**Product**
A straight, hand-held electric screwdriver that measures the tightening torque in the tool itself. The operator starts it by pressing it onto the screw.

**Who needs it and why**
Makers of small electronic and precision goods must prove that every M2 to M4 screw was tightened correctly. Friction in the tool and the operator's pressure must not pass for screw torque.

**Performance**
- Tightening torque up to 1.2 N m, both ways
- Run-down at 1,000 rpm; the final tightening may be slower
- One second of running every five seconds, all shift
- Starts at no more than 20 N; operators press with up to 60 N
- Grip no more than 20 K above room temperature

**Size and mass**
- At most 260 mm long, without bit and cable
- Grip at most 38 mm in diameter; at most 50 mm across anywhere
- At most 550 g

**Must fit**
- 6.35 mm hexagon bits, ISO 1173 E 6.3, changed without tools
- Fixture nuts and suction heads with an M24 x 1 thread
- Stand clamps for a 30 mm round, 10 mm wide
- Our controller: 24 V at up to 8 A for the motor, 5 V at 100 mA for the rest. It drives the motor, sets the limits and handles the emergency stop. One detachable cable.

**Use**
- One hand, or fixed in a stand
- Forward, off and reverse chosen on the tool, safe from accidental knocks; no start at off
- A signal light that the operator can see
- Dry, clean indoor benches; the grip must drain static charge to the cable's earth

**Business**
- 1,000 a year
- Premium product: trust in the reading matters more than the lowest cost
- Processes and suppliers are open

The designer's answer:

**What a 1.2 N m screw asks of a slim motor**

A 38 mm grip leaves room for a motor of about 22 mm. I choose a brushless one, 22 x 65 mm, 24 V and 16,000 rpm, with 45 mN m lasting and 108 mN m at 8 A. The spindle needs 1,000 rpm, so the ratio is 16 to 1. At 85% efficiency the spindle gets 0.108 x 16 x 0.85 = 1.47 N m at the peak and 0.61 N m lasting.

At 1.2 N m the motor gives 88 mN m and takes 6.5 A. Even if it did so for the whole running second in five, the effective torque would be 88 x √0.2 = 39 mN m, under the lasting 45. At 16,000 rpm the motor's own voltage is already 0.0135 x 1,676 = 22.6 V, which leaves 1.4 V to drive the current. For 6.5 A the whole circuit would have to stay near 0.2 ohm, so I plan on making the last turn slowly.

**Sixteen to one inside the grip**

A single planetary stage of 16 to 1 needs a ring with 15 times the sun's teeth. With a 12-tooth sun at module 0.4, that ring is 72 mm across. Two stages of 4 to 1 need only 18-tooth suns and planets in a 54-tooth ring, 24.8 mm outside.

Both stages share this one ring. The planets are case-hardened 16MnCr5 on PTFE-lined bushes and 2 mm rollers. At the peak each wide planet loads its pin with 1470 / (3 x 7.2) = 68 N. The first carrier has no bearing; it floats on its planets.

**Measuring where friction hardly counts**

Motor current is the cheapest measure of torque, but it includes the gears' friction: if efficiency falls from 85 to 80%, the same current gives 6% less torque. Gauges on the turning spindle would be direct, but need slip rings or a radio link.

I measure the ring's reaction instead. It is the output torque less the motor's small share, so the same loss of efficiency shifts it by about 0.5%, and the gauges stand still.

Three spring pins join the ring to a thin tube of aluminium 7075, 9.6 mm outside and 8.4 inside. At 1.2 N m it carries that less the motor's 0.09, so 1.11 N m. With J = π/32 x (9.6⁴ − 8.4⁴) = 345 mm⁴, the shear stress is 1110 x 4.8 / 345 = 15 MPa, and the four-gauge bridge gives about 0.6 mV/V. Steel would need a wall of about 0.2 mm for that signal. The ring clears the tube around it by 0.4 mm, so that no torque bypasses the gauges.

**Sliding back under full torque**

Pressing the bit moves the spindle back by 2 mm against a spring of 10 to 15 N. The spindle must also return while it carries torque. A sliding key at a radius of 2.85 mm would carry 1470 / 2.85 = 516 N, and at a friction of 0.12 it would hold the spindle with 62 N. The spring would lose.

So two rows of three 2.5 mm balls roll in grooves between the spindle and the hollow output carrier. The grooves are 2.8 mm wide, with centres offset so that the balls bear at 45 degrees, away from the groove edges. Each ball carries 1470 / (6 x 2.85 x sin 45°) = 122 N. Both pieces are 16MnCr5 with hardened grooves. These are too narrow for common grinding wheels, so they are cut to size before hardening and gauged after it. The price is a free turn of about 8.5 degrees, by estimate, before torque builds up.

A contact switch would rub on a piece that turns at 1,000 rpm. Instead, a cross pin moves a ring magnet past a Hall switch, which closes at about 1.3 mm. The magnet's north face, marked with a white dot, looks toward the tip, and the switch's chamfered face looks outward.

**Keeping the operator's push out of the gears**

At the end of its travel the spindle's shoulder meets a nut, which bears directly on an 8 x 16 x 5 thrust bearing. The 60 N goes from there into a web in the nose and reaches neither gears nor gauges. Two 688 bearings, 17 mm apart, guide the carrier.

**Changing bits without starting the motor**

Two 3 mm balls stand 0.4 mm into the hexagon socket. A hardened stainless sleeve frees them when pulled 2.5 mm forward. A sleeve pulled backward could push the spindle toward its start position.

**A metal spine and a moulded skin**

The nose is turned from C45 and nickel plated. It carries the M24 x 1 thread, the bearing seats and a 30 mm collar with 10.5 mm left free for a clamp, so a stand grips steel and not the housing. An aluminium tube, 28.6 mm outside, screws to it and holds transducer and motor plate. With 0.2 mm of play and a 2 mm wall all round, the grip comes to 33 mm.

A machined metal housing would have to be milled from thick bar to form the switch guard. Two moulded ABS halves form it directly. Their seam runs through the middle of the switch channel, so the toggle and lens openings need no side cores. Chrome plating makes the skin conductive, and the rim screws join it to the nose.

Most other round pieces are turned from bar, and the pinion, sun and planets are hobbed. Neither needs special dies at 1,000 a year. The ring gear, of 42CrMo4, is open at both ends, so that a broach can cut its teeth right through.

**Heat, wiring and signals**

The housing has no vents. An aluminium motor plate leads heat into the tube and nose, and a 0.5 mm air gap parts it from the transducer. A 90 °C switch in the motor opens the start circuit.

One board carries the bridge amplifier, lamp and toggle. The start signal passes through the toggle, so off means no start. The toggle's tip stays about 0.2 mm or more below the guard's rim; the red lens stands 1 mm above it, where it can be seen from the side. The tail connector has 14 contacts: four for phases and earth, ten for the 5 V supply and signals. The gauge lead has a slack turn, so that it does not pull on the tube.

**Building and opening it**

The nose stands tip down with bearings, carrier and spindle in place. Drive balls, planets and first carrier go in from above, in the open. The tube with ring and transducer is then lowered over them, and the motor follows on its plate. The drive is screwed into the lower shell, the plugs go in, and the upper shell closes it. Each tool is then calibrated. Last, it is set to forward and to reverse without being pressed, and is released only if it stays still both times and starts when pressed.

For service, the motor, plate and pinion come out after three screws once the drive is lifted from the housing, and the transducer stays in place.

**Check against the brief**

Met:
- Torque: 1.47 N m at the peak, either way, against 1.2.
- Start: 15 N at full push, against 20. The 60 N push has its own path, with 15 N on each of the four rim screws. 1.2 N m adds 1200 / (4 x 15) = 20 N across it: 25 N together, or 9 MPa on the ABS, against about 40.
- Length 230 mm, against 260. Diameter 33 mm at the grip and 36 at the rim, against 38. 42.6 mm across rim and lens, against 50.
- Mass: estimated at 450 g; the pieces add up to 486 g. Both are under 550.
- Bits: a 6.4 mm hexagon, released by hand. Nose thread: M24 x 1. Clamp: 10.5 mm free, against 10. Single cable, on a push-pull plug. No start at off, as the toggle breaks the signal. Signal light: 1 mm above the guard. The 5 V circuits take 64 mA, against 100.

To be tested:
- Run-down: 16,000 / 16 is just 1,000 rpm, with 1.4 V left for the current. The circuit's resistance must be measured; if it is too high, the motor needs a faster winding.
- The reading: a change in gear friction should shift it by about 0.5%, but the effect of a 60 N push must be measured. So must the friction of the spindle's bearings, which the gauges take for screw torque.
- The one-in-five duty over a whole shift: the motor's effective torque is within its rating, but the housing has no vents. The grip is estimated at 12 K above the room.
- Knocks to the toggle: a flat surface misses its tip by only 0.2 mm as drawn, and a fingertip can reach it. The guard must rise by the tolerances of switch and moulding.
- The static path from plating to earth.
- One-handed use: 1.2 N m means 73 N at the skin of the grip, held by shallow flutes.

Cost is not worked out.

Weak spots that stay open: a fall onto the bit can dent the thrust bearing. Drop tests must show whether it needs a stronger one. The ball grooves must lie within 0.02 mm of their place after hardening. If a trial batch misses that, they must be finished hard. The nose has only close gaps and bearing shields against dust, which suits a clean bench and no more.

One I do not leave open: the magnet and Hall switch must face the right way, or the tool runs unpushed. The white dot and the chamfer show the fitter that way, and the test before release holds back a tool in which one of them is wrong.

design.py (build123d, millimetres) builds the pieces and their assembly, and ends with product, the parts list, where each made piece names the folder of its shop programs. Its other words: bodies: what moves as one, the first standing still; joins: how the copies of a body hold; joints: a tree, each at 0 in the pose drawn; holds_by: the pair that keeps a setting, or hand, or load; stops: copies that meet at the end of a range; couples: gears, screws, belts and cables; springs: their two ends; cables: drawn only; order: each copy with the way it comes from, and how far; show: about six seconds of the product at work; stands: false if it is held, hung or bolted down; planet: wheels on a carrier; in_place: wound, tied or threaded where it sits; yearly: how many are made in a year; spec: the ratings, loads, sizes and flows of such a product; drives: what moves each axis; tools: tool points with their payload; tolerances: datums, sizes and fits that matter, by piece. Part 1 of 3:

FILE: design.py
"""Inline electric screwdriver with a reaction torque transducer: 1.2 N m, 1000 rpm, push to start."""
import functools
import math

from build123d import *


# Stations (X_...) are measured along the centreline from the tip. Round pieces are built along z from their front face;
# their angles run from the far side (+y) over the top. Profiles are lists of (diameter, z).
LEAD = 0.3  # lead-in chamfers
LOW = (Align.CENTER, Align.CENTER, Align.MIN)
HIGH = (Align.CENTER, Align.CENTER, Align.MAX)

# Nose
X_NOSE, X_THREAD_END, X_CONE, X_COLLAR = 9, 17.5, 33, 36.5
NOSE_THREAD, FINE_PITCH = 24, 1  # M24 x 1 for a fixture nut or suction head
BARREL_D, COLLAR_D = 23, 30
X_SPIGOT, X_NOSE_END = 53.5, 63.5  # spigot for the mounting tube
CHUCK_ROOM_D, X_STOP_GROOVE, STOP_WIRE, STOP_GROOVE_W = 17, 11, 1.2, 1.3  # with a wire ring that stops the bit sleeve
STOP_RING_GAP, SNAP_RING_GAP = 36, 24  # degrees; the stop ring closes far enough to pass the bore
WEB_BORE, WEB_RELIEF_D = 12, 14
# The bearings pass through the M18 x 1 thread with 0.45 all round
RING_THREAD, RING_RELIEF_D, RING_RELIEF_W, RING_BORE, RING_PIN_D, RING_PIN_PCD = 18, 18.3, 1.6, 11, 1.5, 14

# Bearings: two 688 and one thrust bearing, all 8 x 16 x 5
BEARING_BORE, BEARING_D, BEARING_W, INNER_RING_D = 8, 16, 5, 10.6
X_THRUST, WEB_T, SPACER_L = 30, 2, 12
X_WEB = X_THRUST + BEARING_W
X_BEARING_1 = X_WEB + WEB_T
X_SPACER = X_BEARING_1 + BEARING_W
X_BEARING_2 = X_SPACER + SPACER_L
X_RING = X_BEARING_2 + BEARING_W
SEAT_D = BEARING_BORE + 0.005  # 8 k5
SHOULDER_D = 10  # touches the inner rings only
THRUST_BALL, THRUST_BALLS, THRUST_RACE = 2.5, 10, 1.7
# The thrust nut takes the end play out of the thrust bearing, and passes bit pressure and knocks straight into it.
NUT_D, NUT_L, NUT_THREAD, NUT_PITCH, NUT_RELIEF_L, NUT_SLOT_W, NUT_SLOT_DEPTH = 12.6, 3.5, 8, 0.5, 1, 2, 1
X_NUT = X_THRUST - NUT_L

# Bit holder: socket for 6.35 mm hexagon bits, ISO 1173 E 6.3. The sleeve is pulled forward, away from the start.
SLEEVE_D, SLEEVE_L, SLEEVE_TRAVEL = 12, 17.5, 2.5
SLEEVE_BODY_D, SLEEVE_FLANGE_D = 14.4, 16.7  # the flange closes the nose against dust
SOCKET_AF, SOCKET_L, SOCKET_PILOT, BIT_GROOVE = 6.4, 21.5, 6.5, 9.5
TIP_D, HEAD_D, HEAD_PLAY, GUIDE_D, RELEASE_D = 9.5, 11.6, 0.05, 12.6, 12.8  # released, the balls clear the bit by 0.2
X_HEAD, X_RAMP, X_GUIDE, SPRING_ROOM_D, SLEEVE_WEB_T = 9.8, 12.8, 14.4, 11, 1.2
BALL_D, BALL_HOLE, BALL_LIP = 3, 3.1, 2.5  # each ball stands 0.4 into the socket, on the lip of a stepped hole
X_BALL = SOCKET_L - BIT_GROOVE
BALL_R = (HEAD_D - BALL_D) / 2
X_SNAP_GROOVE, SNAP_WIRE, SNAP_GROOVE_D = 1, 0.7, 8.9
SLEEVE_SPRING = dict(wire=0.5, outer=10.6, active_coils=3, free_length=18)  # 2.3 to 2.8 N, with room to swell in the sleeve

# Push start
PUSH = 2
PILOT_D, PILOT_PLAY, HUB_BORE = 6, 0.03, 6.2
X_SHAFT, X_SHIM, X_SPINDLE_END = 26.8, 71.4, 73
X_SPRING_COLLAR, X_RETURN, SPRING_COLLAR_D = 18, 19, 15.5
RETURN_SPRING = dict(wire=1.2, outer=15.4, active_coils=3, free_length=15)  # 10 to 15 N
TAIL_D, SHIM_D, SHIM_T, SHIM_PLAY, RECESS_D = 4, 8, 0.5, 0.06, 9
# DIN 471 circlip: thickness, lug height, back width, plier hole, lug width, groove diameter, groove width, gap
CLIP_4 = dict(t=0.4, lug=2.2, back=0.9, hole=1, wide=1.7, groove=3.8, slot=0.5, gap=0.8)
# Two rows of balls roll in grooves of 60 HRC and drive the spindle, so that it returns under full torque.
DRIVE_BALL, DRIVE_GROOVE, BALLS_IN_ROW, ROW_ANGLES = 2.5, 2.8, 3, (90, 270)  # too narrow to grind: cut to size, then case-hardened
# The spindle's grooves are centred outside the row and the hub's inside it: either way round, a ball bears on their flanks
# at the contact angle from the radius, clear of the broken edges
ROW_R, CONTACT_ANGLE, GROOVE_BREAK = 2.85, 45, 0.1
GROOVE_OFFSET = (DRIVE_GROOVE - DRIVE_BALL) / 2 * math.cos(math.radians(CONTACT_ANGLE))
SPINDLE_GROOVE_R, HUB_GROOVE_R = ROW_R + GROOVE_OFFSET, ROW_R - GROOVE_OFFSET
BALL_RUN = PUSH / 2 + 0.2  # their room to roll forward, at half the spindle's speed, over its whole return
X_DRIVE_BALLS = [X_SHIM - DRIVE_BALL * (k + 0.5) for k in range(BALLS_IN_ROW)]
# A cross pin takes a ring magnet along with the spindle; a Hall switch in the mounting tube closes at 1.3 of the push.
X_SLIDER, SLIDER_L, SLIDER_D, HUB_D, SLIDER_PLAY = 63.9, 4.8, 18, 12, 0.3
START_MAGNET_D, START_MAGNET_BORE, START_MAGNET_T, MAGNET_PLAY = 22, 15, 2, 0.2  # the play takes the ring's tolerance and the epoxy
SPRING_PIN_D, CROSS_PIN_L, CROSS_WAY_D = 1.5, 16, 4
X_CROSS_PIN = X_SLIDER + (START_MAGNET_T + SLIDER_L) / 2
X_SENSOR, SENSOR_L, SENSOR_W, SENSOR_T = X_SLIDER + START_MAGNET_T / 2, 4, 3, 1

# Two planetary stages in one ring, 4 to 1 each
MODULE, PRESSURE_ANGLE, BACKLASH = 0.4, 20, 0.05
TEETH, RING_TEETH, PLANET_ANGLES = 18, 54, (0, 120, 240)
STAGE = 1 + RING_TEETH // TEETH
ORBIT, GEAR_D = MODULE * TEETH, MODULE * (TEETH + 2)
RING_TIP_D, RING_ROOT_D, RING_D = 21, MODULE * (RING_TEETH + 2.5), 24.8
PIN_D, PIN_HOLE, PIN_VENT, LONG_PIN, SHORT_PIN = 1.99, 1.97, 1.2, 9.8, 7.8  # 2 mm rollers, DIN 5402, sorted to the f7 shaft that the bushes take
LONG_PIN_HOLE = 1.96  # the output carrier is quenched after its holes are cut, and they stay tight
PLANET_BORE, BUSH_PLAY, LONG_BUSH, SHORT_BUSH = 3.5, 0.03, 5, 3  # PTFE-lined bushes: with the teeth, a stage loses 7%
CARRIER_D, OUTPUT_PLATE_T, FIRST_PLATE_T, WIDE_FACE, NARROW_FACE, PINION_FACE = 20, 4.6, 3.8, 6, 4, 3.4
END_PLAY, WASHER_D, WASHER_BORE, WASHER_T = 0.1, 20.6, 8.4, 0.3
X_OUTPUT_PLATE = 71
X_WIDE = X_OUTPUT_PLATE + OUTPUT_PLATE_T + END_PLAY
X_LONG_PIN = X_WIDE + WIDE_FACE + END_PLAY - LONG_PIN  # the floor on which the long pins stop
X_FIRST_PLATE = X_WIDE + WIDE_FACE + WASHER_T + 4 * END_PLAY
X_NARROW = X_FIRST_PLATE + FIRST_PLATE_T + END_PLAY
X_SHORT_PIN = X_NARROW + NARROW_FACE + END_PLAY - SHORT_PIN  # pressed in to this depth
X_FLOOR = X_NARROW + NARROW_FACE + WASHER_T + 3 * END_PLAY  # the first carrier floats by 0.5 in all
X_SUN, X_PINION = X_WIDE + 0.6, X_NARROW + 0.5  # clear of the pushed spindle and of the floating carrier
SUN_FACE, SUN_HEX_L, SUN_AF, HEX_PILOT, HEX_BLANK_D = X_FIRST_PLATE - X_SUN, 3.6, 5, 5.1, 5.7
BOND_PLAY = 0.05  # on the diameter, for retaining compound
X_RING_GEAR, RING_SEAT_D, RING_PLAY = X_WIDE - 0.5, 22.9, 0.03  # the ring is open at both ends, and pinned to the sensing sleeve
RING_GEAR_PINS, RING_GEAR_PIN_L = (30, 150, 270), 6

FLOOR_T, GAUGE_TUBE_L, GAUGE_TUBE_D, GAUGE_TUBE_BORE, ROOT_R, FLANGE_T = 3.2, 9, 9.6, 8.4, 0.8, 4
X_GAUGE_TUBE = X_FLOOR + FLOOR_T
X_FLANGE = X_GAUGE_TUBE + GAUGE_TUBE_L
X_FLANGE_END = X_FLANGE + FLANGE_T
LEAD_SLOT_W, LEAD_NOTCH_R = 3, 10.7
GAUGE_L, GAUGE_ARC, GAUGE_T, GRID_L, GRID_W, GRID_T, GRID_ANGLE = 6, 45, 0.15, 3, 1.4, 0.05, 45
PAD_W, PAD_H, PAD_T, PAD_R = 5, 3, 0.3, 7.5

# Motor: 22 x 65 brushless with Hall sensors and a long shaft
MOTOR_D, MOTOR_L, MOTOR_SHAFT, SHAFT_FLAT, BOSS_D, BOSS_H = 22, 65, 4, 1.7, 10, 1.5
MOTOR_PCD, MOTOR_SCREW, MOTOR_SCREW_L, MOTOR_SCREW_CLEAR, MOTOR_TAP_L = 17, 2.5, 5, 2.7, 4.5
# Its plate leads the heat into the mounting tube and the nose; an air gap parts it from the sensing sleeve.
HEAT_GAP, MOTOR_PLATE_T, MOTOR_POCKET_D, SCREW_SINK_D, SCREW_SINK_L = 0.5, 4, 22.4, 4.8, 2.5
X_MOTOR_PLATE = X_FLANGE_END + HEAT_GAP
X_MOTOR = X_MOTOR_PLATE + MOTOR_PLATE_T
X_MOTOR_END = X_MOTOR + MOTOR_L
POWER_Y, POWER_SOCKET, POWER_PLUG_W, POWER_PLUG_L, POWER_PLUG_IN, POWER_PITCH = 4.8, (7.4, 9.6, 9.9), 6.8, 14, 6.4, 3  # Micro-Fit 3.0, 2 x 2

# Mounting tube
TUBE_D, TUBE_BORE, TUBE_REAR_BORE, SPIGOT_PLAY, SENSOR_SLOT_W = 28.6, 25.6, 25, 0.04, 3.2
X_TUBE_END = X_MOTOR + 1.2
X_PLATE_COLLAR_END = X_TUBE_END + 1
# Station and angles of its screws into the nose, the sensing sleeve and the motor plate
TUBE_SCREWS = ((57, (30, 150, 270)), (X_FLANGE + FLANGE_T / 2, (60, 180, 300)), (X_MOTOR_PLATE + MOTOR_PLATE_T / 2, (30, 150, 270)))
NOSE_SCREWS, FLANGE_SCREWS, PLATE_SCREWS = TUBE_SCREWS
M2, M2_PITCH, M2_CLEAR, COUNTERSUNK_HEAD, TUBE_SCREW_L, TUBE_TAP_L, TUBE_SCREW_SINK = 2, 0.4, 2.2, 4.5, 4, 3.2, 0.1

# Shells: built on the tool's stations, with the seam at z = 0 and the switch channel toward -y
WALL, DRAFT = 2, 0.6
SLOPE = math.tan(math.radians(DRAFT))
RIM_D, GRIP_D, PANEL_D, BACK_D = 36, 33, 32.9, 30.5
X_RIM, X_FLARE, X_GRIP, X_TAPER, X_BACK, X_END, X_HOOD_END = 47, 55, 59.5, 185, 200, 215, 221
X_RIM_SCREWS, RIM_SCREW_ANGLES, RIM_SCREW_L, RIM_SEAT_R, RIM_POCKET_D, RIM_TAP_L = 50.6, (45, 135, 225, 315), 5, 16.4, 4.3, 4.6
X_FLUTE, X_FLUTE_END, FLUTES, FLUTE_W, FLUTE_DEPTH, FLUTE_R = 67, 145, 12, 3, 0.23, 6.8
X_GROOVE, GROOVES, GROOVE_PITCH, GROOVE_W, GROOVE_DEPTH, PANEL_HALF, PANEL_ARC = 157.5, 16, 2.5, 0.8, 0.35, 12, 100
X_GUARD, X_RAMP_END, X_GUARD_END, GUARD_WALL, GUARD_BLEND = 150, 160, 212, 1.7, 1.5
GUARD_TOP, GUARD_HALF, GUARD_LEAN = 23.6, 8.3, 5  # height over the centreline, half width at the top, lean of the walls
FLOOR_Y, CHANNEL_HALF = 16.6, 6
TROUGH_HALF = 6.5  # room behind the channel floor
HOOD_Y, WINDOW_W, X_WINDOW, WINDOW_SLANT, WINDOW_FLOOR = 10, 2, 207.5, 2.5, 8.5
X_BAIL, BAIL_D = 209, 2  # holes for a wire bail
LIP_W, LIP_H, LIP_PLAY, RIM_PLAY = 0.8, 1.2, 0.2, 0.1
LIPS = ((-1, 61, 148), (1, 61, 183))  # side, from, to
X_CRADLES, CRADLE_PLAY = (125, 160), 0.1  # ribs round the motor
SHELL_SCREWS, SHELL_SCREW, SHELL_SCREW_L = ((180.5, -10), (205, 8.5)), 2.2, 9.5  # driven from below
SCREW_BOSS_D, SCREW_PILOT, SCREW_WELL_D, WELL_WALL, SCREW_CLEAR = 4.4, 1.7, 4.6, 1.1, 2.4
AXIS_Z = RIM_D / 2

# Toggle, lens and switch plate
X_TOGGLE, TOGGLE_BUSH, TOGGLE_HOLE, TOGGLE_BUSH_L, TOGGLE_LEVER, TOGGLE_TIP, TOGGLE_TILT = 189.5, 6, 6.2, 4.6, 4.2, 2.5, 12.5
TOGGLE_CASE, TOGGLE_PINS, TOGGLE_PIN = (9, 7, 9.7), (-2.54, 0, 2.54), (0.5, 0.8, 3.2)
TOGGLE_PIVOT = TOGGLE_BUSH_L - 2.1
TOGGLE_NUT_D, TOGGLE_NUT_H = 8.4, 1.8
X_LENS, LENS_D, LENS_TOP_D, LENS_BARREL, LENS_H, LENS_RIBS = 203.3, 11.4, 6.6, 4.6, 8, 24
LENS_WALL, LENS_FLANGE, LENS_FLANGE_T, LENS_PLAY = 1.4, 12.6, 1.2, 0.2
X_PLATE, PLATE_T, PLATE_W = 169.5, 0.3, 11.6
X_PLATE_END = X_LENS - 4

# Board and its sockets (JST SH, top entry)
X_BOARD, BOARD_L, BOARD_W, BOARD_T, BOARD_PIN_HOLE = 177.5, 26.5, 24, 1.6, 1.2  # it ends 4.4 short of the connector's cups
TOGGLE_SEAT = FLOOR_Y - WALL - 0.05
BOARD_Y = -TOGGLE_SEAT + TOGGLE_CASE[2] + BOARD_T  # its underside, which faces away from the channel
X_BOARD_RIBS, BOARD_RIB_FROM, BOARD_PLAY = (186.5, 202.5), 9.8, 0.3
SOCKET_DEPTH, SOCKET_H, PLUG_L, PLUG_IN = 4.2, 2.9, 5, 3
# name: contacts, station, height
SOCKETS = {"Tail": (10, 195, 7), "Bridge": (4, 183.5, 7), "Start": (3, 196, -7), "Hall": (7, 185, -7)}

# Tail connector: a ring nut draws it against the end wall, and the cable's push-pull plug latches in its bore
CONNECTOR_D, X_CONNECTOR_END, CONNECTOR_NUT_D, CONNECTOR_NUT_L = 14.4, 230, 17.4, 6.5
NECK_D, NECK_AF, NECK_PLAY, INNER_FLANGE_D, INNER_FLANGE_T, CUP_L = 15, 13.6, 0.3, 18, 1.5, 3  # thread M15 x 1
PLUG_BORE, PLUG_DEPTH, LATCH_D, LATCH_W, LATCH_AT = 11.4, 10, 12.4, 1.5, 2.5
CONTACT_RINGS = ((1.7, 4, 1.3), (4.2, 10, 0.8))  # radius, count, diameter: phases and earth inside, signals outside
X_END_INSIDE = X_END - WALL
X_CONNECTOR_SEAT = X_END_INSIDE - INNER_FLANGE_D / 2 * SLOPE
X_CUPS = X_CONNECTOR_SEAT - INNER_FLANGE_T - CUP_L

# Nylon tie round the end wall, in at the window and out at a hole
TIE_W, TIE_T, TIE_HEAD, TIE_HEAD_AT, TIE_TAIL, TIE_RISE, TIE_EYE = 1.8, 0.7, 3.2, 3.4, 11.8, 45, (1.8, 0.7)
TIE_Y, TIE_Z, TIE_HOLE, TIE_PLAY = -4.6, 9.6, 2.4, 0.15  # its hole


def polar(radius, angle):
    return radius * math.cos(math.radians(angle)), radius * math.sin(math.radians(angle))


def point_length(d):
    """Length of a 118 degree drill's point."""
    return d / 2 / math.tan(math.radians(59))


def rod(d, length, lead=LEAD):
    """Profile of a plain round with both ends chamfered."""
    return [(d - 2 * lead, 0), (d, lead), (d, length - lead), (d - 2 * lead, length)]


def bore(d, length, lead=LEAD):
    """Profile of a through hole with both mouths chamfered."""
    return rod(d, length, -lead)[:1] + [(d, lead), (d, length - lead), (d + 2 * lead, length)]


def shifted(profile, start):
    return [(d, x - start) for d, x in profile]


def half_section(outside, inside=None):
    """Half section of a round piece about z, from its outside and inside profiles."""
    inside = inside or [(0, outside[0][1]), (0, outside[-1][1])]
    with BuildSketch(Plane.XZ) as section:
        Polygon(*[(d / 2, z) for d, z in outside + inside[::-1]], align=None)
    return section.sketch


def groove_section(start, width, outer, inner):
    return half_section([(outer, start), (outer, start + width)], [(inner, start), (inner, start + width)])


def radial(z, angles, radius):
    """Places on a round piece whose z points outward."""
    return [Plane((*polar(radius, a), z), x_dir=(0, 0, 1), z_dir=(*polar(1, a), 0)).location for a in angles]


def involute_teeth(teeth, inner_d, outer_d, thicker, turn=0):
    """Corners of an involute outline: for each tooth a rising and a falling flank of three points, or four with a foot inside the base circle."""
    pitch_r = MODULE * teeth / 2
    base_r = pitch_r * math.cos(math.radians(PRESSURE_ANGLE))
    involute = lambda r: math.tan(a := math.acos(min(base_r / r, 1))) - a
    half = lambda r: math.degrees((math.pi * MODULE / 2 + thicker) / (2 * pitch_r) + involute(pitch_r) - involute(r))
    radii = (max(inner_d / 2, base_r), pitch_r, outer_d / 2)
    for k in range(teeth):
        at = turn + 360 * k / teeth
        foot = [(inner_d / 2, half(base_r))] if inner_d / 2 < base_r else []
        flank = foot + [(r, half(r)) for r in radii]
        yield [polar(r, at - a) for r, a in flank], [polar(r, at + a) for r, a in flank[::-1]]


@functools.cache
def gear_outline(teeth, inner_d, outer_d, thicker, turn=0):
    flanks = list(involute_teeth(teeth, inner_d, outer_d, thicker, turn))
    with BuildSketch() as outline:
        with BuildLine():
            for (up, down), (following, _) in zip(flanks, flanks[1:] + flanks[:1]):
                if len(up) > 3:
                    Line(*up[:2])
                    Line(*down[-2:])
                ThreePointArc(*up[-3:])
                RadiusArc(up[-1], down[0], -outer_d / 2)
                ThreePointArc(*down[:3])
                RadiusArc(down[-1], following[0], -inner_d / 2)
        make_face()
    return outline.sketch


SPUR = (TEETH, MODULE * (TEETH - 2.5), GEAR_D, -BACKLASH)
RING_GAPS = (RING_TEETH, RING_TIP_D, RING_ROOT_D, BACKLASH, 180 / RING_TEETH)

# ---------------------------------------------------------------- nose and bearings
NOSE_L = X_NOSE_END - X_NOSE
SPIGOT_D = TUBE_BORE - SPIGOT_PLAY
NOSE_OUTSIDE = shifted([
    (NOSE_THREAD - 1.4, X_NOSE), (NOSE_THREAD, X_NOSE + 0.7), (NOSE_THREAD, X_THREAD_END), (BARREL_D, X_THREAD_END + 0.9),
    (BARREL_D, X_CONE), (COLLAR_D, X_COLLAR), (COLLAR_D, X_SPIGOT - LEAD), (COLLAR_D - 2 * LEAD, X_SPIGOT),
    (SPIGOT_D, X_SPIGOT), (SPIGOT_D, X_NOSE_END - 0.5), (SPIGOT_D - 1, X_NOSE_END)], X_NOSE)
NOSE_FRONT_BORE = shifted([
    (CHUCK_ROOM_D + 2 * LEAD, X_NOSE), (CHUCK_ROOM_D, X_NOSE + LEAD),
    (CHUCK_ROOM_D, X_WEB - 2.2), (BEARING_D + 0.1, X_WEB - 1.5), (BEARING_D + 0.1, X_WEB), (WEB_BORE, X_WEB)], X_NOSE)
NOSE_REAR_BORE = shifted([
    (WEB_BORE, X_BEARING_1 - 0.4), (WEB_RELIEF_D, X_BEARING_1 - 0.4), (WEB_RELIEF_D, X_BEARING_1), (BEARING_D, X_BEARING_1),
    (BEARING_D, X_RING - 0.6), (BEARING_D + 2 * LEAD, X_RING), (RING_RELIEF_D, X_RING), (RING_RELIEF_D, X_RING + RING_RELIEF_W), (RING_THREAD, X_RING + RING_RELIEF_W),
    (RING_THREAD, X_NOSE_END - LEAD), (RING_THREAD + 2 * LEAD, X_NOSE_END)], X_NOSE)


def make_nose():
    with BuildPart() as nose:
        revolve(half_section(NOSE_OUTSIDE, NOSE_FRONT_BORE + NOSE_REAR_BORE))
        revolve(groove_section(X_STOP_GROOVE - X_NOSE, STOP_GROOVE_W, CHUCK_ROOM_D + STOP_WIRE, WEB_BORE), mode=Mode.SUBTRACT)
        with Locations(*radial(X_RIM_SCREWS - X_NOSE, RIM_SCREW_ANGLES, COLLAR_D / 2)):
            add(tapped_hole(RIM_TAP_L), mode=Mode.SUBTRACT)
        with Locations(*radial(NOSE_SCREWS[0] - X_NOSE, NOSE_SCREWS[1], SPIGOT_D / 2)):
            add(tapped_hole(TUBE_TAP_L), mode=Mode.SUBTRACT)
    return nose.part


def tapped_hole(depth):
    """A blind M2 hole below z = 0, drilled a pitch and a half deeper than it is tapped."""
    core, drilled = M2 - M2_PITCH, depth + 1.5 * M2_PITCH
    with BuildPart() as hole:
        revolve(half_section([(0, -drilled - point_length(core)), (core, -drilled), (core, -depth), (M2, -depth), (M2, 0.5)], [(0, 0.5)]))
    return hole.part


OUTER_SPACER = rod(BEARING_D - 0.06, SPACER_L, 0.2), [(WEB_RELIEF_D, 0), (WEB_RELIEF_D, SPACER_L)]
INNER_SPACER = [(SHOULDER_D, 0), (SHOULDER_D, SPACER_L)], bore(BEARING_BORE + 0.1, SPACER_L, 0.2)
RING_L = X_NOSE_END - X_RING
BEARING_RING = (
    [(BEARING_D - 0.4, 0), (BEARING_D - 0.4, 0.5), (RING_THREAD, 1.7), (RING_THREAD, RING_L - 0.4), (RING_THREAD - 0.8, RING_L)],
    [(WEB_RELIEF_D, 0), (WEB_RELIEF_D, 0.5), (RING_BORE, 0.5), (RING_BORE, RING_L)])
RING_PIN_L = 2


def make_outer_spacer():
    with BuildPart() as spacer:
        revolve(half_section(*OUTER_SPACER))
    return spacer.part


def make_inner_spacer():
    with BuildPart() as spacer:
        revolve(half_section(*INNER_SPACER))
    return spacer.part


def make_bearing_ring():
    with BuildPart() as ring:
        revolve(half_section(*BEARING_RING))
        with Locations((0, 0, RING_L)), PolarLocations(RING_PIN_PCD / 2, 2):
            Cylinder(RING_PIN_D / 2, RING_PIN_L, align=HIGH, mode=Mode.SUBTRACT)  # for a pin spanner
    return ring.part


def make_bearing_inner():
    with BuildPart() as ring:
        revolve(half_section([(INNER_RING_D, 0), (INNER_RING_D, BEARING_W)], bore(BEARING_BORE, BEARING_W, 0.2)))
    return ring.part


def make_bearing_outer():
    """Outer ring with its balls and shields."""
    shields = [(13.6, 0), (13.6, LEAD), (INNER_RING_D + 0.1, LEAD), (INNER_RING_D + 0.1, BEARING_W - LEAD), (13.6, BEARING_W - LEAD), (13.6, BEARING_W)]
    with BuildPart() as ring:
        revolve(half_section(rod(BEARING_D, BEARING_W, 0.2), shields))
    return ring.part


THRUST_PITCH_R = (BEARING_BORE + BEARING_D) / 4


def thrust_washer(inside, outside):
    with BuildPart() as washer:
        revolve(half_section(rod(outside, THRUST_RACE, 0.2), bore(inside, THRUST_RACE, 0.2)))
        with Locations((0, 0, BEARING_W / 2 + 0.03)):
            Torus(THRUST_PITCH_R, 0.52 * THRUST_BALL, mode=Mode.SUBTRACT)  # raceway
    return washer.part


def make_thrust_shaft_washer():
    return thrust_washer(BEARING_BORE, BEARING_D - 0.2)


def make_thrust_housing_washer():
    return thrust_washer(BEARING_BORE + 0.4, BEARING_D)


def make_thrust_balls():
    with BuildPart() as balls:
        Cylinder(THRUST_PITCH_R + 0.65 * THRUST_BALL, 0.35 * THRUST_BALL)  # cage
        Hole(THRUST_PITCH_R - 0.65 * THRUST_BALL)
        with PolarLocations(THRUST_PITCH_R, THRUST_BALLS):
            Sphere(THRUST_BALL / 2)
    return balls.part


def circlip(t, lug, back, hole, wide, groove, gap, slot):
    inner, across = groove / 2, (gap + wide) / 2
    with BuildPart() as ring:
        with BuildSketch() as flat:
            with Locations((0, 0.2 * back)):
                Circle(inner + 0.8 * back)  # off centre: the ring thins toward its lugs
            with Locations((-across, -0.6 * inner), (across, -0.6 * inner)):
                Rectangle(wide, inner + lug, align=(Align.CENTER, Align.MAX))
            Circle(inner + lug, mode=Mode.INTERSECT)
            Circle(inner, mode=Mode.SUBTRACT)
            Rectangle(gap, inner + 2 * lug, align=(Align.CENTER, Align.MAX), mode=Mode.SUBTRACT)
            fillet(flat.vertices(), 0.15 * back)
            down = math.sqrt((inner + lug - hole) ** 2 - across**2)
            with Locations((-across, -down), (across, -down)):
                Circle(hole / 2, mode=Mode.SUBTRACT)
        extrude(amount=t)
    return ring.part


def make_spindle_circlip():
    return circlip(**CLIP_4)


def plain_ring(outside, inside, length):
    with BuildPart() as ring:
        Cylinder(outside / 2, length, align=LOW)
        Hole(inside / 2)
    return ring.part


def make_shim():
    return plain_ring(SHIM_D, TAIL_D + SHIM_PLAY, SHIM_T)


NUT_RELIEF_D = NUT_THREAD + LEAD
THRUST_NUT = rod(NUT_D, NUT_L, 0.2), [
    (NUT_THREAD, 0), (NUT_THREAD, NUT_L - NUT_RELIEF_L), (NUT_RELIEF_D, NUT_L - NUT_RELIEF_L), (NUT_RELIEF_D, NUT_L)]


def make_thrust_nut():
    with BuildPart() as nut:
        revolve(half_section(*THRUST_NUT))
        Box(2 * NUT_D, NUT_SLOT_W, NUT_SLOT_DEPTH, align=LOW, mode=Mode.SUBTRACT)  # for a tube spanner
    return nut.part


# ---------------------------------------------------------------- spindle and bit holder
X_TAIL_CLIP = X_SHIM + SHIM_T
X_TAIL_GROOVE = X_TAIL_CLIP + CLIP_4["t"] - CLIP_4["slot"]  # the clip bears on the groove's rear wall
X_PILOT = X_NUT - PUSH  # this shoulder meets the thrust nut at the end of the push
LAND_D, SHANK_D = HEAD_D - HEAD_PLAY, PILOT_D - PILOT_PLAY
SPINDLE_HEAD = [
    (TIP_D - 2 * LEAD, 0), (TIP_D, LEAD), (TIP_D, X_HEAD), (LAND_D - 0.4, X_HEAD), (LAND_D, X_HEAD + 0.2), (LAND_D, X_GUIDE), (GUIDE_D, X_GUIDE + 0.5),
    (GUIDE_D, X_SPRING_COLLAR), (SPRING_COLLAR_D, X_SPRING_COLLAR)]
SPINDLE_SHOULDER = [(SPRING_COLLAR_D, X_RETURN), (GUIDE_D, X_RETURN), (GUIDE_D, X_PILOT - LEAD), (GUIDE_D - 2 * LEAD, X_PILOT), (SHANK_D, X_PILOT)]
SPINDLE_TAIL = [(SHANK_D, X_SHIM - LEAD), (SHANK_D - 2 * LEAD, X_SHIM), (TAIL_D, X_SHIM), (TAIL_D, X_SPINDLE_END - 0.2), (TAIL_D - 0.4, X_SPINDLE_END)]
SOCKET_MOUTH, CHIP_ROOM_W, CENTRE_D, UNDERCUT_R = 7.6, 2, 1.6, 0.5
X_CHIP_ROOM = SOCKET_L - CHIP_ROOM_W  # the broach runs out into a groove; the bit stands on the cone behind it
BALL_ANGLES = (90, 270)
LIP_R = BALL_R - math.sqrt(BALL_D**2 - BALL_LIP**2) / 2 - 0.03  # leaves a land of 0.24 over the socket's flat
BALL_HOLE_FLOOR = LIP_R + point_length(BALL_HOLE - BALL_LIP)  # radius at which the full hole ends
X_SPINDLE_GROOVE = X_DRIVE_BALLS[-1] - PUSH
X_HUB_GROOVE = X_DRIVE_BALLS[-1] - DRIVE_BALL / 2 - BALL_RUN
GROOVE_PILOT, UNREAMED_L = DRIVE_GROOVE - 0.2, 0.5  # the reamer stops short of the floor of the hub's grooves
GROOVE_EDGE_R = (SPINDLE_GROOVE_R**2 + (SHANK_D**2 - DRIVE_GROOVE**2) / 4) / (2 * SPINDLE_GROOVE_R)  # height at which a groove meets the shank
BREAK_R = GROOVE_EDGE_R - GROOVE_BREAK  # foot of the edge's chamfer
BREAK_W = math.sqrt(DRIVE_GROOVE**2 - 4 * (SPINDLE_GROOVE_R - BREAK_R) ** 2)  # the groove's width there


def make_spindle():
    with BuildPart() as spindle:
        revolve(half_section(SPINDLE_HEAD + SPINDLE_SHOULDER + SPINDLE_TAIL))
        for start, width, floor in ((X_SNAP_GROOVE, SNAP_WIRE, SNAP_GROOVE_D), (X_TAIL_GROOVE, CLIP_4["slot"], CLIP_4["groove"])):
            revolve(groove_section(start, width, SLEEVE_D, floor), mode=Mode.SUBTRACT)
        with Locations((0, 0, X_PILOT + UNDERCUT_R)):
            Torus(SHANK_D / 2, UNDERCUT_R, mode=Mode.SUBTRACT)  # run-out for the grinding wheel
        # bit socket
        revolve(half_section([(SOCKET_MOUTH, 0), (SOCKET_PILOT, (SOCKET_MOUTH - SOCKET_PILOT) / 2), (SOCKET_PILOT, X_CHIP_ROOM),
                              (SOCKET_MOUTH, X_CHIP_ROOM), (SOCKET_MOUTH, SOCKET_L), (SOCKET_PILOT, SOCKET_L),
                              (0, SOCKET_L + point_length(SOCKET_PILOT))], [(0, 0)]), mode=Mode.SUBTRACT)
        with BuildSketch():
            RegularPolygon(SOCKET_AF / 2, 6, major_radius=False)
        extrude(amount=X_CHIP_ROOM, mode=Mode.SUBTRACT)
        with Locations(*radial(X_BALL, BALL_ANGLES, BALL_HOLE_FLOOR)):
            Cylinder(BALL_HOLE / 2, BALL_D, align=LOW, mode=Mode.SUBTRACT)
            Cone(0, BALL_HOLE / 2, point_length(BALL_HOLE), align=HIGH, mode=Mode.SUBTRACT)
            Cylinder(BALL_LIP / 2, BALL_D, align=HIGH, mode=Mode.SUBTRACT)
        # grooves of the drive balls, open toward the tail
        with Locations(*[(*polar(SPINDLE_GROOVE_R, a), X_SPINDLE_GROOVE) for a in ROW_ANGLES]):
            add(ball_groove(X_SPINDLE_END - X_SPINDLE_GROOVE), mode=Mode.SUBTRACT)
        with Locations(*radial(X_SPINDLE_GROOVE, ROW_ANGLES, BREAK_R)):
            add(groove_chamfer(X_SPINDLE_END - X_SPINDLE_GROOVE), mode=Mode.SUBTRACT)
        with Locations(*radial(X_CROSS_PIN, [0], 0)):
            Cylinder(SPRING_PIN_D / 2, 2 * PILOT_D, mode=Mode.SUBTRACT)
        with Locations((0, 0, X_SPINDLE_END)):
            Cone(0, CENTRE_D / 2, CENTRE_D / 2 / math.tan(math.radians(30)), align=HIGH, mode=Mode.SUBTRACT)  # centre for grinding
    return spindle.part


def ball_groove(length):
    """The cutter of a groove along z, with a ball end at z = 0."""
    with BuildPart() as cutter:
        with BuildSketch(Plane.XZ):
            with Locations((0, length / 2)):
                SlotCenterToCenter(length, DRIVE_GROOVE, rotation=90)
            split(bisect_by=Plane.YZ)
        revolve()
    return cutter.part


def groove_chamfer(length):
    """The cutter that breaks a groove's edges: along x from the centre of its round end, with the chamfer's foot at z = 0."""
    with BuildPart() as cutter:
        with BuildSketch(Plane.XY.offset(-GROOVE_BREAK)):
            with Locations((length / 2, 0)):
                SlotCenterToCenter(length, BREAK_W - 2 * GROOVE_BREAK)
        extrude(amount=DRIVE_GROOVE / 2, taper=-45)
    return cutter.part


STOP_RING_R, X_STOP_RING = CHUCK_ROOM_D / 2, X_STOP_GROOVE + STOP_WIRE / 2
X_SLEEVE_FLANGE = X_STOP_GROOVE + STOP_WIRE + SLEEVE_TRAVEL
X_SLEEVE_WEB, X_SLEEVE_SPRING = X_HEAD - SLEEVE_WEB_T, X_SNAP_GROOVE + SNAP_WIRE
SLEEVE_OUTSIDE = [
    (SLEEVE_D - 0.4, 0), (SLEEVE_D, 0.2), (SLEEVE_D, X_NOSE), (SLEEVE_BODY_D - 2 * LEAD, X_NOSE), (SLEEVE_BODY_D, X_NOSE + LEAD), (SLEEVE_BODY_D, X_SLEEVE_FLANGE),
    (SLEEVE_FLANGE_D, X_SLEEVE_FLANGE), (SLEEVE_FLANGE_D, SLEEVE_L - LEAD), (SLEEVE_FLANGE_D - 2 * LEAD, SLEEVE_L)]
SLEEVE_FRONT_BORE = [(SPRING_ROOM_D, 0), (SPRING_ROOM_D, X_SLEEVE_WEB), (TIP_D + 0.2, X_SLEEVE_WEB)]
SLEEVE_REAR_BORE = [  # a 30 degree ramp lays the balls in
    (TIP_D + 0.2, X_HEAD), (HEAD_D, X_HEAD), (HEAD_D, X_RAMP), (RELEASE_D, X_RAMP + 1), (RELEASE_D, SLEEVE_L - LEAD), (RELEASE_D + 2 * LEAD, SLEEVE_L)]
SLEEVE_SPRING_L, RETURN_SPRING_L = X_SLEEVE_WEB - X_SLEEVE_SPRING, X_THRUST - X_RETURN


def make_bit_sleeve():
    with BuildPart() as sleeve:
        revolve(half_section(SLEEVE_OUTSIDE, SLEEVE_FRONT_BORE + SLEEVE_REAR_BORE))
    return sleeve.part


def steel_ball(d):
    with BuildPart() as ball:
        Sphere(d / 2)
    return ball.part


def make_locking_ball():
    return steel_ball(BALL_D)


def make_drive_ball():
    return steel_ball(DRIVE_BALL)


def wire_ring(radius, wire, gap):
    with BuildPart() as ring:
        Torus(radius, wire / 2, major_angle=360 - gap, rotation=(0, 0, gap / 2))
    return ring.part


def make_snap_ring():
    return wire_ring((SNAP_GROOVE_D + SNAP_WIRE) / 2, SNAP_WIRE, SNAP_RING_GAP)


def make_stop_ring():
    return wire_ring(STOP_RING_R, STOP_WIRE, STOP_RING_GAP)


def make_sleeve_spring():
    return plain_ring(SLEEVE_SPRING["outer"], SLEEVE_SPRING["outer"] - 2 * SLEEVE_SPRING["wire"], SLEEVE_SPRING_L)


def make_return_spring():
    return plain_ring(RETURN_SPRING["outer"], RETURN_SPRING["outer"] - 2 * RETURN_SPRING["wire"], RETURN_SPRING_L)


MAGNET_SEAT_D = START_MAGNET_BORE - MAGNET_PLAY
MAGNET_SLIDER = [
    (MAGNET_SEAT_D - 2 * LEAD, 0), (MAGNET_SEAT_D, LEAD), (MAGNET_SEAT_D, START_MAGNET_T), (SLIDER_D, START_MAGNET_T), (SLIDER_D, SLIDER_L - LEAD),
    (SLIDER_D - 2 * LEAD, SLIDER_L)], bore(HUB_D + SLIDER_PLAY, SLIDER_L)


def make_magnet_slider():
    with BuildPart() as slider:
        revolve(half_section(*MAGNET_SLIDER))
        with Locations(*radial(X_CROSS_PIN - X_SLIDER, [0], 0)):
            Cylinder(SPRING_PIN_D / 2, 2 * SLIDER_D, mode=Mode.SUBTRACT)
    return slider.part


def make_start_magnet():
    return plain_ring(START_MAGNET_D, START_MAGNET_BORE, START_MAGNET_T)


def make_start_sensor():
    with BuildPart() as sensor:
        Box(SENSOR_L, SENSOR_W, SENSOR_T, align=LOW)
        chamfer(sensor.edges().group_by(Axis.Z)[-1], LEAD)
    return sensor.part


def spring_pin(length):
    """ISO 8752, as fitted; it runs down from z = 0."""
    with BuildPart() as pin:
        Cylinder(SPRING_PIN_D / 2, length, align=HIGH)
        chamfer(pin.edges().filter_by(GeomType.CIRCLE), 0.15)
        Hole(0.3 * SPRING_PIN_D)
        Box(0.18, SPRING_PIN_D, length, align=(Align.CENTER, Align.MAX, Align.MAX), mode=Mode.SUBTRACT)
    return pin.part


def make_cross_pin():
    return spring_pin(CROSS_PIN_L)


def make_ring_gear_pin():
    return spring_pin(RING_GEAR_PIN_L)


# ---------------------------------------------------------------- gearing
X_OUTPUT_END = X_OUTPUT_PLATE + OUTPUT_PLATE_T
OUTPUT_L = X_OUTPUT_END - X_SHAFT
NECK_OF_HUB_D, X_HUB, X_HUB_BORE = RING_BORE - 0.4, X_NOSE_END + LEAD, X_RING + 1
X_SEAT = X_THRUST - 0.2  # the nut's thread runs out before it
OUTPUT_OUTSIDE = shifted([
    (NUT_THREAD - 2 * LEAD, X_SHAFT), (NUT_THREAD, X_SHAFT + LEAD), (NUT_THREAD, X_SEAT - 0.1), (SEAT_D, X_SEAT), (SEAT_D, X_RING),
    (SHOULDER_D, X_RING), (NECK_OF_HUB_D, X_RING + LEAD), (NECK_OF_HUB_D, X_HUB), (HUB_D - 2 * LEAD, X_HUB), (HUB_D, X_HUB + LEAD), (HUB_D, X_OUTPUT_PLATE),
    (CARRIER_D - 2 * LEAD, X_OUTPUT_PLATE), (CARRIER_D, X_OUTPUT_PLATE + LEAD), (CARRIER_D, X_OUTPUT_END - LEAD), (CARRIER_D - 2 * LEAD, X_OUTPUT_END)], X_SHAFT)
OUTPUT_INSIDE = shifted([
    (PILOT_D + 2 * LEAD, X_SHAFT), (PILOT_D, X_SHAFT + LEAD), (PILOT_D, X_HUB_BORE), (HUB_BORE, X_HUB_BORE), (HUB_BORE, X_SHIM),
    (RECESS_D, X_SHIM), (RECESS_D, X_OUTPUT_END)], X_SHAFT)


def make_output_carrier():
    with BuildPart() as carrier:
        revolve(half_section(OUTPUT_OUTSIDE, OUTPUT_INSIDE))
        with Locations(*[(*polar(HUB_GROOVE_R, a), X_HUB_GROOVE - X_SHAFT) for a in ROW_ANGLES]):
            Cylinder(GROOVE_PILOT / 2, X_OUTPUT_END - X_HUB_GROOVE, align=LOW, mode=Mode.SUBTRACT)  # grooves of the drive balls
            with Locations((0, 0, UNREAMED_L)):
                Cylinder(DRIVE_GROOVE / 2, X_OUTPUT_END - X_HUB_GROOVE, align=LOW, mode=Mode.SUBTRACT)
        with Locations(*radial(X_CROSS_PIN + PUSH / 2 - X_SHAFT, [0], 0)):
            Cylinder(CROSS_WAY_D / 2, CARRIER_D, mode=Mode.SUBTRACT)  # the cross pin never touches it
        with Locations(*[(*polar(ORBIT, a), OUTPUT_L) for a in PLANET_ANGLES]):
            Hole(LONG_PIN_HOLE / 2, X_OUTPUT_END - X_LONG_PIN)
            Hole(PIN_VENT / 2, OUTPUT_PLATE_T)
    return carrier.part


FIRST_CARRIER = rod(CARRIER_D, FIRST_PLATE_T), bore(HEX_PILOT, FIRST_PLATE_T, 0.4)


def make_first_carrier():
    with BuildPart() as carrier:
        revolve(half_section(*FIRST_CARRIER))
        with BuildSketch():
            RegularPolygon(SUN_AF / 2, 6, major_radius=False)
        extrude(amount=FIRST_PLATE_T, mode=Mode.SUBTRACT)
        with Locations(*[(*polar(ORBIT, a), FIRST_PLATE_T) for a in PLANET_ANGLES]):
            Hole(PIN_HOLE / 2)
    return carrier.part


def gear_blank(face):
    return rod(GEAR_D, face, 0.2)


SUN_L = SUN_FACE + SUN_HEX_L
SUN_BLANK = gear_blank(SUN_FACE) + [(HEX_BLANK_D, SUN_FACE), (HEX_BLANK_D, SUN_L - 0.5), (HEX_BLANK_D - 1, SUN_L)]


def make_sun():
    with BuildPart() as sun:
        extrude(gear_outline(*SPUR), amount=SUN_FACE)
        with BuildSketch(Plane.XY.offset(SUN_FACE)):
            RegularPolygon((SUN_AF - BOND_PLAY) / 2, 6, major_radius=False)
        extrude(amount=SUN_HEX_L)
        revolve(half_section(SUN_BLANK), mode=Mode.INTERSECT)
    return sun.part


def flatted_round(play):
    """The motor shaft's end, or with play the bore that takes it."""
    with BuildSketch() as section:
        Circle((MOTOR_SHAFT + play) / 2)
        with Locations((SHAFT_FLAT + play / 2, 0)):
            Rectangle(MOTOR_SHAFT, MOTOR_SHAFT, align=(Align.MIN, Align.CENTER), mode=Mode.SUBTRACT)
    return section.sketch


def make_pinion():
    with BuildPart() as pinion:
        extrude(gear_outline(*SPUR), amount=PINION_FACE)
        revolve(half_section(gear_blank(PINION_FACE)), mode=Mode.INTERSECT)
        extrude(flatted_round(BOND_PLAY), amount=PINION_FACE, mode=Mode.SUBTRACT)
    return pinion.part


def planet(face):
    with BuildPart() as gear:
        extrude(gear_outline(*SPUR), amount=face)
        revolve(half_section(gear_blank(face), bore(PLANET_BORE, face)), mode=Mode.INTERSECT)
    return gear.part


def make_wide_planet():
    return planet(WIDE_FACE)


def make_narrow_planet():
    return planet(NARROW_FACE)


def bush(length):
    with BuildPart() as liner:
        revolve(half_section(rod(PLANET_BORE, length, 0.2), bore(PIN_D + BUSH_PLAY, length, 0.2)))
    return liner.part


def make_long_bush():
    return bush(LONG_BUSH)


def make_short_bush():
    return bush(SHORT_BUSH)


def roller(length):
    with BuildPart() as pin:
        revolve(half_section(rod(PIN_D, length, 0.2)))
    return pin.part


def make_long_pin():
    return roller(LONG_PIN)


def make_short_pin():
    return roller(SHORT_PIN)


def make_thrust_washer():
    return plain_ring(WASHER_D, WASHER_BORE, WASHER_T)


RING_GEAR_L, RING_TEETH_L = X_GAUGE_TUBE - X_RING_GEAR, X_FLOOR - X_RING_GEAR

RING_GEAR = rod(RING_D, RING_GEAR_L, 0.2), [
    (RING_ROOT_D + 0.2, 0), (RING_TIP_D, 0.5), (RING_TIP_D, RING_TEETH_L), (RING_SEAT_D, RING_TEETH_L), (RING_SEAT_D, RING_GEAR_L - 0.2), (RING_SEAT_D + 0.4, RING_GEAR_L)]
X_RING_GEAR_PINS = X_FLOOR + FLOOR_T / 2


def make_ring_gear():
    with BuildPart() as ring:
        revolve(half_section(*RING_GEAR))
        extrude(gear_outline(*RING_GAPS), amount=RING_GEAR_L, mode=Mode.SUBTRACT)
        with Locations(*radial(X_RING_GEAR_PINS - X_RING_GEAR, RING_GEAR_PINS, RING_D / 2)):
            Hole(SPRING_PIN_D / 2, 2)
    return ring.part


# ---------------------------------------------------------------- transducer and motor
SENSING_L, FLOOR_D = X_FLANGE_END - X_FLOOR, RING_SEAT_D - RING_PLAY
SENSING_OUTSIDE = shifted([
    (FLOOR_D - 2 * LEAD, X_FLOOR), (FLOOR_D, X_FLOOR + LEAD), (FLOOR_D, X_GAUGE_TUBE),
    (GAUGE_TUBE_D + 2 * ROOT_R, X_GAUGE_TUBE), (GAUGE_TUBE_D, X_GAUGE_TUBE + ROOT_R), (GAUGE_TUBE_D, X_FLANGE - ROOT_R), (GAUGE_TUBE_D + 2 * ROOT_R, X_FLANGE),
    (SPIGOT_D, X_FLANGE), (SPIGOT_D, X_FLANGE_END - 0.15), (SPIGOT_D - LEAD, X_FLANGE_END)], X_FLOOR)
SENSING_INSIDE = bore(GAUGE_TUBE_BORE, SENSING_L)


def lead_notch():
    """Way for the gauge lead and the start sensor's lead."""
    with BuildSketch() as notch:
        with Locations((0, LEAD_NOTCH_R + TUBE_D / 4)):
            SlotOverall(TUBE_D / 2, LEAD_SLOT_W, rotation=90)
    return notch.sketch


def make_sensing_sleeve():
    with BuildPart() as sleeve:
        revolve(half_section(SENSING_OUTSIDE, SENSING_INSIDE))
        with Locations(*radial(X_RING_GEAR_PINS - X_FLOOR, RING_GEAR_PINS, FLOOR_D / 2)):
            Hole(SPRING_PIN_D / 2, FLOOR_D / 2 - 2)  # through, so that the pins can be driven on into the bore
        with Locations(*radial(FLANGE_SCREWS[0] - X_FLOOR, FLANGE_SCREWS[1], SPIGOT_D / 2)):
            add(tapped_hole(TUBE_TAP_L), mode=Mode.SUBTRACT)
        extrude(Plane.XY.offset(X_FLANGE - X_FLOOR) * lead_notch(), amount=FLANGE_T, mode=Mode.SUBTRACT)
    return sleeve.part


def strain_gauge(hand):
    """A foil on the tube's +x side, with its grid along a right-hand (1) or a left-hand (-1) helix."""
    foil_d = GAUGE_TUBE_D + 2 * GAUGE_T
    with BuildPart() as gauge:
        with Locations(Location((GAUGE_TUBE_D / 2, 0, GAUGE_L / 2), (-hand * GRID_ANGLE, 0, 0))):
            Box(2, GRID_W, GRID_L)
        revolve(groove_section(0, GAUGE_L, foil_d + 2 * GRID_T, GAUGE_TUBE_D + GAUGE_T), mode=Mode.INTERSECT)
        revolve(Rot(0, 0, -GAUGE_ARC / 2) * groove_section(0, GAUGE_L, foil_d, GAUGE_TUBE_D), revolution_arc=GAUGE_ARC)
    return gauge.part


def make_right_hand_gauge():
    return strain_gauge(1)


def make_left_hand_gauge():
    return strain_gauge(-1)


def make_terminal_pad():
    with BuildPart() as pad:
        Box(PAD_W, PAD_H, PAD_T, align=HIGH)
    return pad.part


TUBE_L = X_TUBE_END - X_SPIGOT
MOUNTING_TUBE = rod(TUBE_D, TUBE_L, 0.2), shifted([  # the sensing sleeve stops on the step
    (TUBE_BORE + 2 * LEAD, X_SPIGOT), (TUBE_BORE, X_SPIGOT + LEAD), (TUBE_BORE, X_FLANGE_END), (TUBE_REAR_BORE, X_FLANGE_END),
    (TUBE_REAR_BORE, X_TUBE_END - LEAD), (TUBE_REAR_BORE + 2 * LEAD, X_TUBE_END)], X_SPIGOT)
TUBE_SCREW_R, SENSOR_R = TUBE_D / 2 - TUBE_SCREW_SINK, TUBE_D / 2 - SENSOR_T
X_SENSOR_SLOT = X_SENSOR - SENSOR_L / 2 + 0.55  # centre of its round end, against which the sensor's corners stop


def make_mounting_tube():
    with BuildPart() as tube:
        revolve(half_section(*MOUNTING_TUBE))
        for x, angles in TUBE_SCREWS:
            with Locations(*radial(x - X_SPIGOT, angles, TUBE_D / 2)):
                CounterSinkHole(M2_CLEAR / 2, COUNTERSUNK_HEAD / 2 + TUBE_SCREW_SINK, depth=3, counter_sink_angle=90)
        with BuildSketch(Plane.XZ.offset(-SENSOR_R)):
            with Locations((0, TUBE_L)):
                SlotCenterToCenter(2 * (X_TUBE_END - X_SENSOR_SLOT), SENSOR_SLOT_W, rotation=90)  # bed of the start sensor and its lead
        extrude(amount=-2 * SENSOR_T, mode=Mode.SUBTRACT)
    return tube.part


MOTOR_PLATE_L, MOTOR_PLATE_D = X_PLATE_COLLAR_END - X_MOTOR_PLATE, TUBE_REAR_BORE - SPIGOT_PLAY
MOTOR_PLATE = shifted([
    (MOTOR_PLATE_D - 2 * LEAD, X_MOTOR_PLATE), (MOTOR_PLATE_D, X_MOTOR_PLATE + LEAD), (MOTOR_PLATE_D, X_TUBE_END), (TUBE_D, X_TUBE_END),
    (TUBE_D, X_PLATE_COLLAR_END)], X_MOTOR_PLATE), shifted([
    (BOSS_D, X_MOTOR_PLATE), (BOSS_D, X_MOTOR - LEAD), (BOSS_D + 2 * LEAD, X_MOTOR), (MOTOR_POCKET_D, X_MOTOR),
    (MOTOR_POCKET_D, X_PLATE_COLLAR_END - LEAD), (MOTOR_POCKET_D + 2 * LEAD, X_PLATE_COLLAR_END)], X_MOTOR_PLATE)


def make_motor_plate():
    with BuildPart() as plate:
        revolve(half_section(*MOTOR_PLATE))
        with PolarLocations(MOTOR_PCD / 2, 2):
            Hole(MOTOR_SCREW_CLEAR / 2)
            Cylinder(SCREW_SINK_D / 2, SCREW_SINK_L, align=LOW, mode=Mode.SUBTRACT)
        with Locations(*radial(PLATE_SCREWS[0] - X_MOTOR_PLATE, PLATE_SCREWS[1], MOTOR_PLATE_D / 2)):
            add(tapped_hole(TUBE_TAP_L), mode=Mode.SUBTRACT)
        extrude(lead_notch(), amount=MOTOR_PLATE_L, mode=Mode.SUBTRACT)
    return plate.part


MAGNET_D, MAGNET_FROM, MAGNET_TO = 10, 9, MOTOR_L - 12


def make_motor_stator():
    """Its front face lies at z = 0, the can along +z."""
    shaft, gap = MOTOR_SHAFT + 0.04, MAGNET_D + 0.6
    outside = [(BOSS_D - 0.02 - 2 * LEAD, -BOSS_H), (BOSS_D - 0.02, LEAD - BOSS_H), (BOSS_D - 0.02, 0)] + rod(MOTOR_D, MOTOR_L)
    inside = [(shaft, -BOSS_H), (shaft, MAGNET_FROM - 0.05), (gap, MAGNET_FROM - 0.05), (gap, MAGNET_TO + 0.05), (shaft, MAGNET_TO + 0.05),
              (shaft, MOTOR_L - 2), (0, MOTOR_L - 2), (0, MOTOR_L)]
    with BuildPart() as stator:
        revolve(half_section(outside, inside))
        with PolarLocations(MOTOR_PCD / 2, 2):
            Cylinder(MOTOR_SCREW / 2, MOTOR_TAP_L, align=LOW, mode=Mode.SUBTRACT)
    return stator.part


def make_motor_rotor():
    tip, end = X_PINION - X_MOTOR, MOTOR_L - 3
    outside = [(MOTOR_SHAFT, tip + PINION_FACE), (MOTOR_SHAFT, MAGNET_FROM), (MAGNET_D, MAGNET_FROM), (MAGNET_D, MAGNET_TO), (MOTOR_SHAFT, MAGNET_TO), (MOTOR_SHAFT, end)]
    with BuildPart() as rotor:
        revolve(half_section(outside))
        extrude(Plane.XY.offset(tip) * flatted_round(0), amount=PINION_FACE)
    return rotor.part


def power_towers(play):
    """Section of the power plug's four towers; one has a cut corner, its key."""
    side = POWER_PITCH - 0.5 + play
    with BuildSketch() as towers:
        with GridLocations(POWER_PITCH, POWER_PITCH, 2, 2):
            Rectangle(side, side)
        chamfer(towers.vertices().sort_by(Axis((0, 0, 0), (1, 1, 0)))[-1], 0.7)
    return towers.sketch


def make_motor_socket():
    """On the motor's end cap, with its mouth at z = 0."""
    with BuildPart() as housing:
        Box(*POWER_SOCKET, align=HIGH)
        extrude(power_towers(0), amount=-POWER_PLUG_IN, mode=Mode.SUBTRACT)
        with Locations((POWER_SOCKET[0] / 2, 0, -1.5)):
            Box(1.6, 1.4, 1.4, align=HIGH)  # catch for the plug's latch
    return housing.part


def make_power_plug():
    body, latch = POWER_PLUG_L - POWER_PLUG_IN, POWER_SOCKET[0] / 2 + 1
    with BuildPart() as housing:
        extrude(power_towers(0.02), amount=-POWER_PLUG_IN)
        Box(POWER_PLUG_W, POWER_PLUG_W, body, align=LOW)
        with BuildSketch(Plane.XZ):
            Polygon((0, 1), (latch, 1), (latch, -2.9), (latch - 0.7, -2.9), (latch + 0.8, -4.5), (latch + 0.8, body - 1), (latch, body - 1), (latch, 2.2), (0, 2.2), align=None)
        extrude(amount=1.5, both=True)  # latch
    return housing.part


# ---------------------------------------------------------------- housing
def drafted_block(x0, x1, y0, y1, z0, z1, draft=DRAFT):
    """A block with the given sizes at z0, which narrows toward z1, or widens if the draft is negative."""
    with BuildPart() as block:
        with BuildSketch(Plane.XY.offset(z0)):
            with Locations(((x0 + x1) / 2, (y0 + y1) / 2)):
                Rectangle(abs(x1 - x0), abs(y1 - y0))
        extrude(amount=z1 - z0, taper=draft)
    return block.part


def half_round(profile):
    """The upper half of a round body along x, from (diameter, station)."""
    with BuildPart() as body:
        with BuildSketch():
            Polygon((profile[0][1], 0), *[(x, d / 2) for d, x in profile], (profile[-1][1], 0), align=None)
        revolve(axis=Axis.X, revolution_arc=180)
    return body.part


def leaning(y, z, lean):
    """A plane along x through (y, z) that rises toward +y."""
    return Plane((0, y, z), x_dir=(1, 0, 0), z_dir=(0, -math.sin(math.radians(lean)), math.cos(math.radians(lean))))


def guard():
    """The switch guard before its channel is sunk: a ramp in front, rounded edges."""
    with BuildPart() as block:
        with BuildSketch():
            Polygon((X_GUARD, -5), (X_GUARD, -FLOOR_Y - 0.4), (X_RAMP_END, -GUARD_TOP), (X_GUARD_END, -GUARD_TOP), (X_GUARD_END, -5), align=None)
        extrude(amount=2 * GUARD_HALF, taper=DRAFT)
        fillet([e for e in block.edges() if e.center().Y < -FLOOR_Y and 1 < e.center().Z < 2 * GUARD_HALF - 1], 1.2)
        split(bisect_by=leaning(-GUARD_TOP, GUARD_HALF, GUARD_LEAN), keep=Keep.BOTTOM)
        fillet([e for e in block.edges() if e.bounding_box().min.Z > GUARD_HALF - 1 and e.center().Y < -6], 0.8)
    return block.part


def flute():
    """The cutter of one flute, along x."""
    run_out = FLUTE_W / 2
    with BuildPart() as cutter:
        with BuildSketch():
            with Locations(((X_FLUTE + X_FLUTE_END) / 2, 0)):
                SlotCenterToCenter(X_FLUTE_END - X_FLUTE - 2 * run_out, 2 * FLUTE_R)
            split(bisect_by=Plane.XZ, keep=Keep.BOTTOM)
        revolve(axis=Axis.X)
    return cutter.part
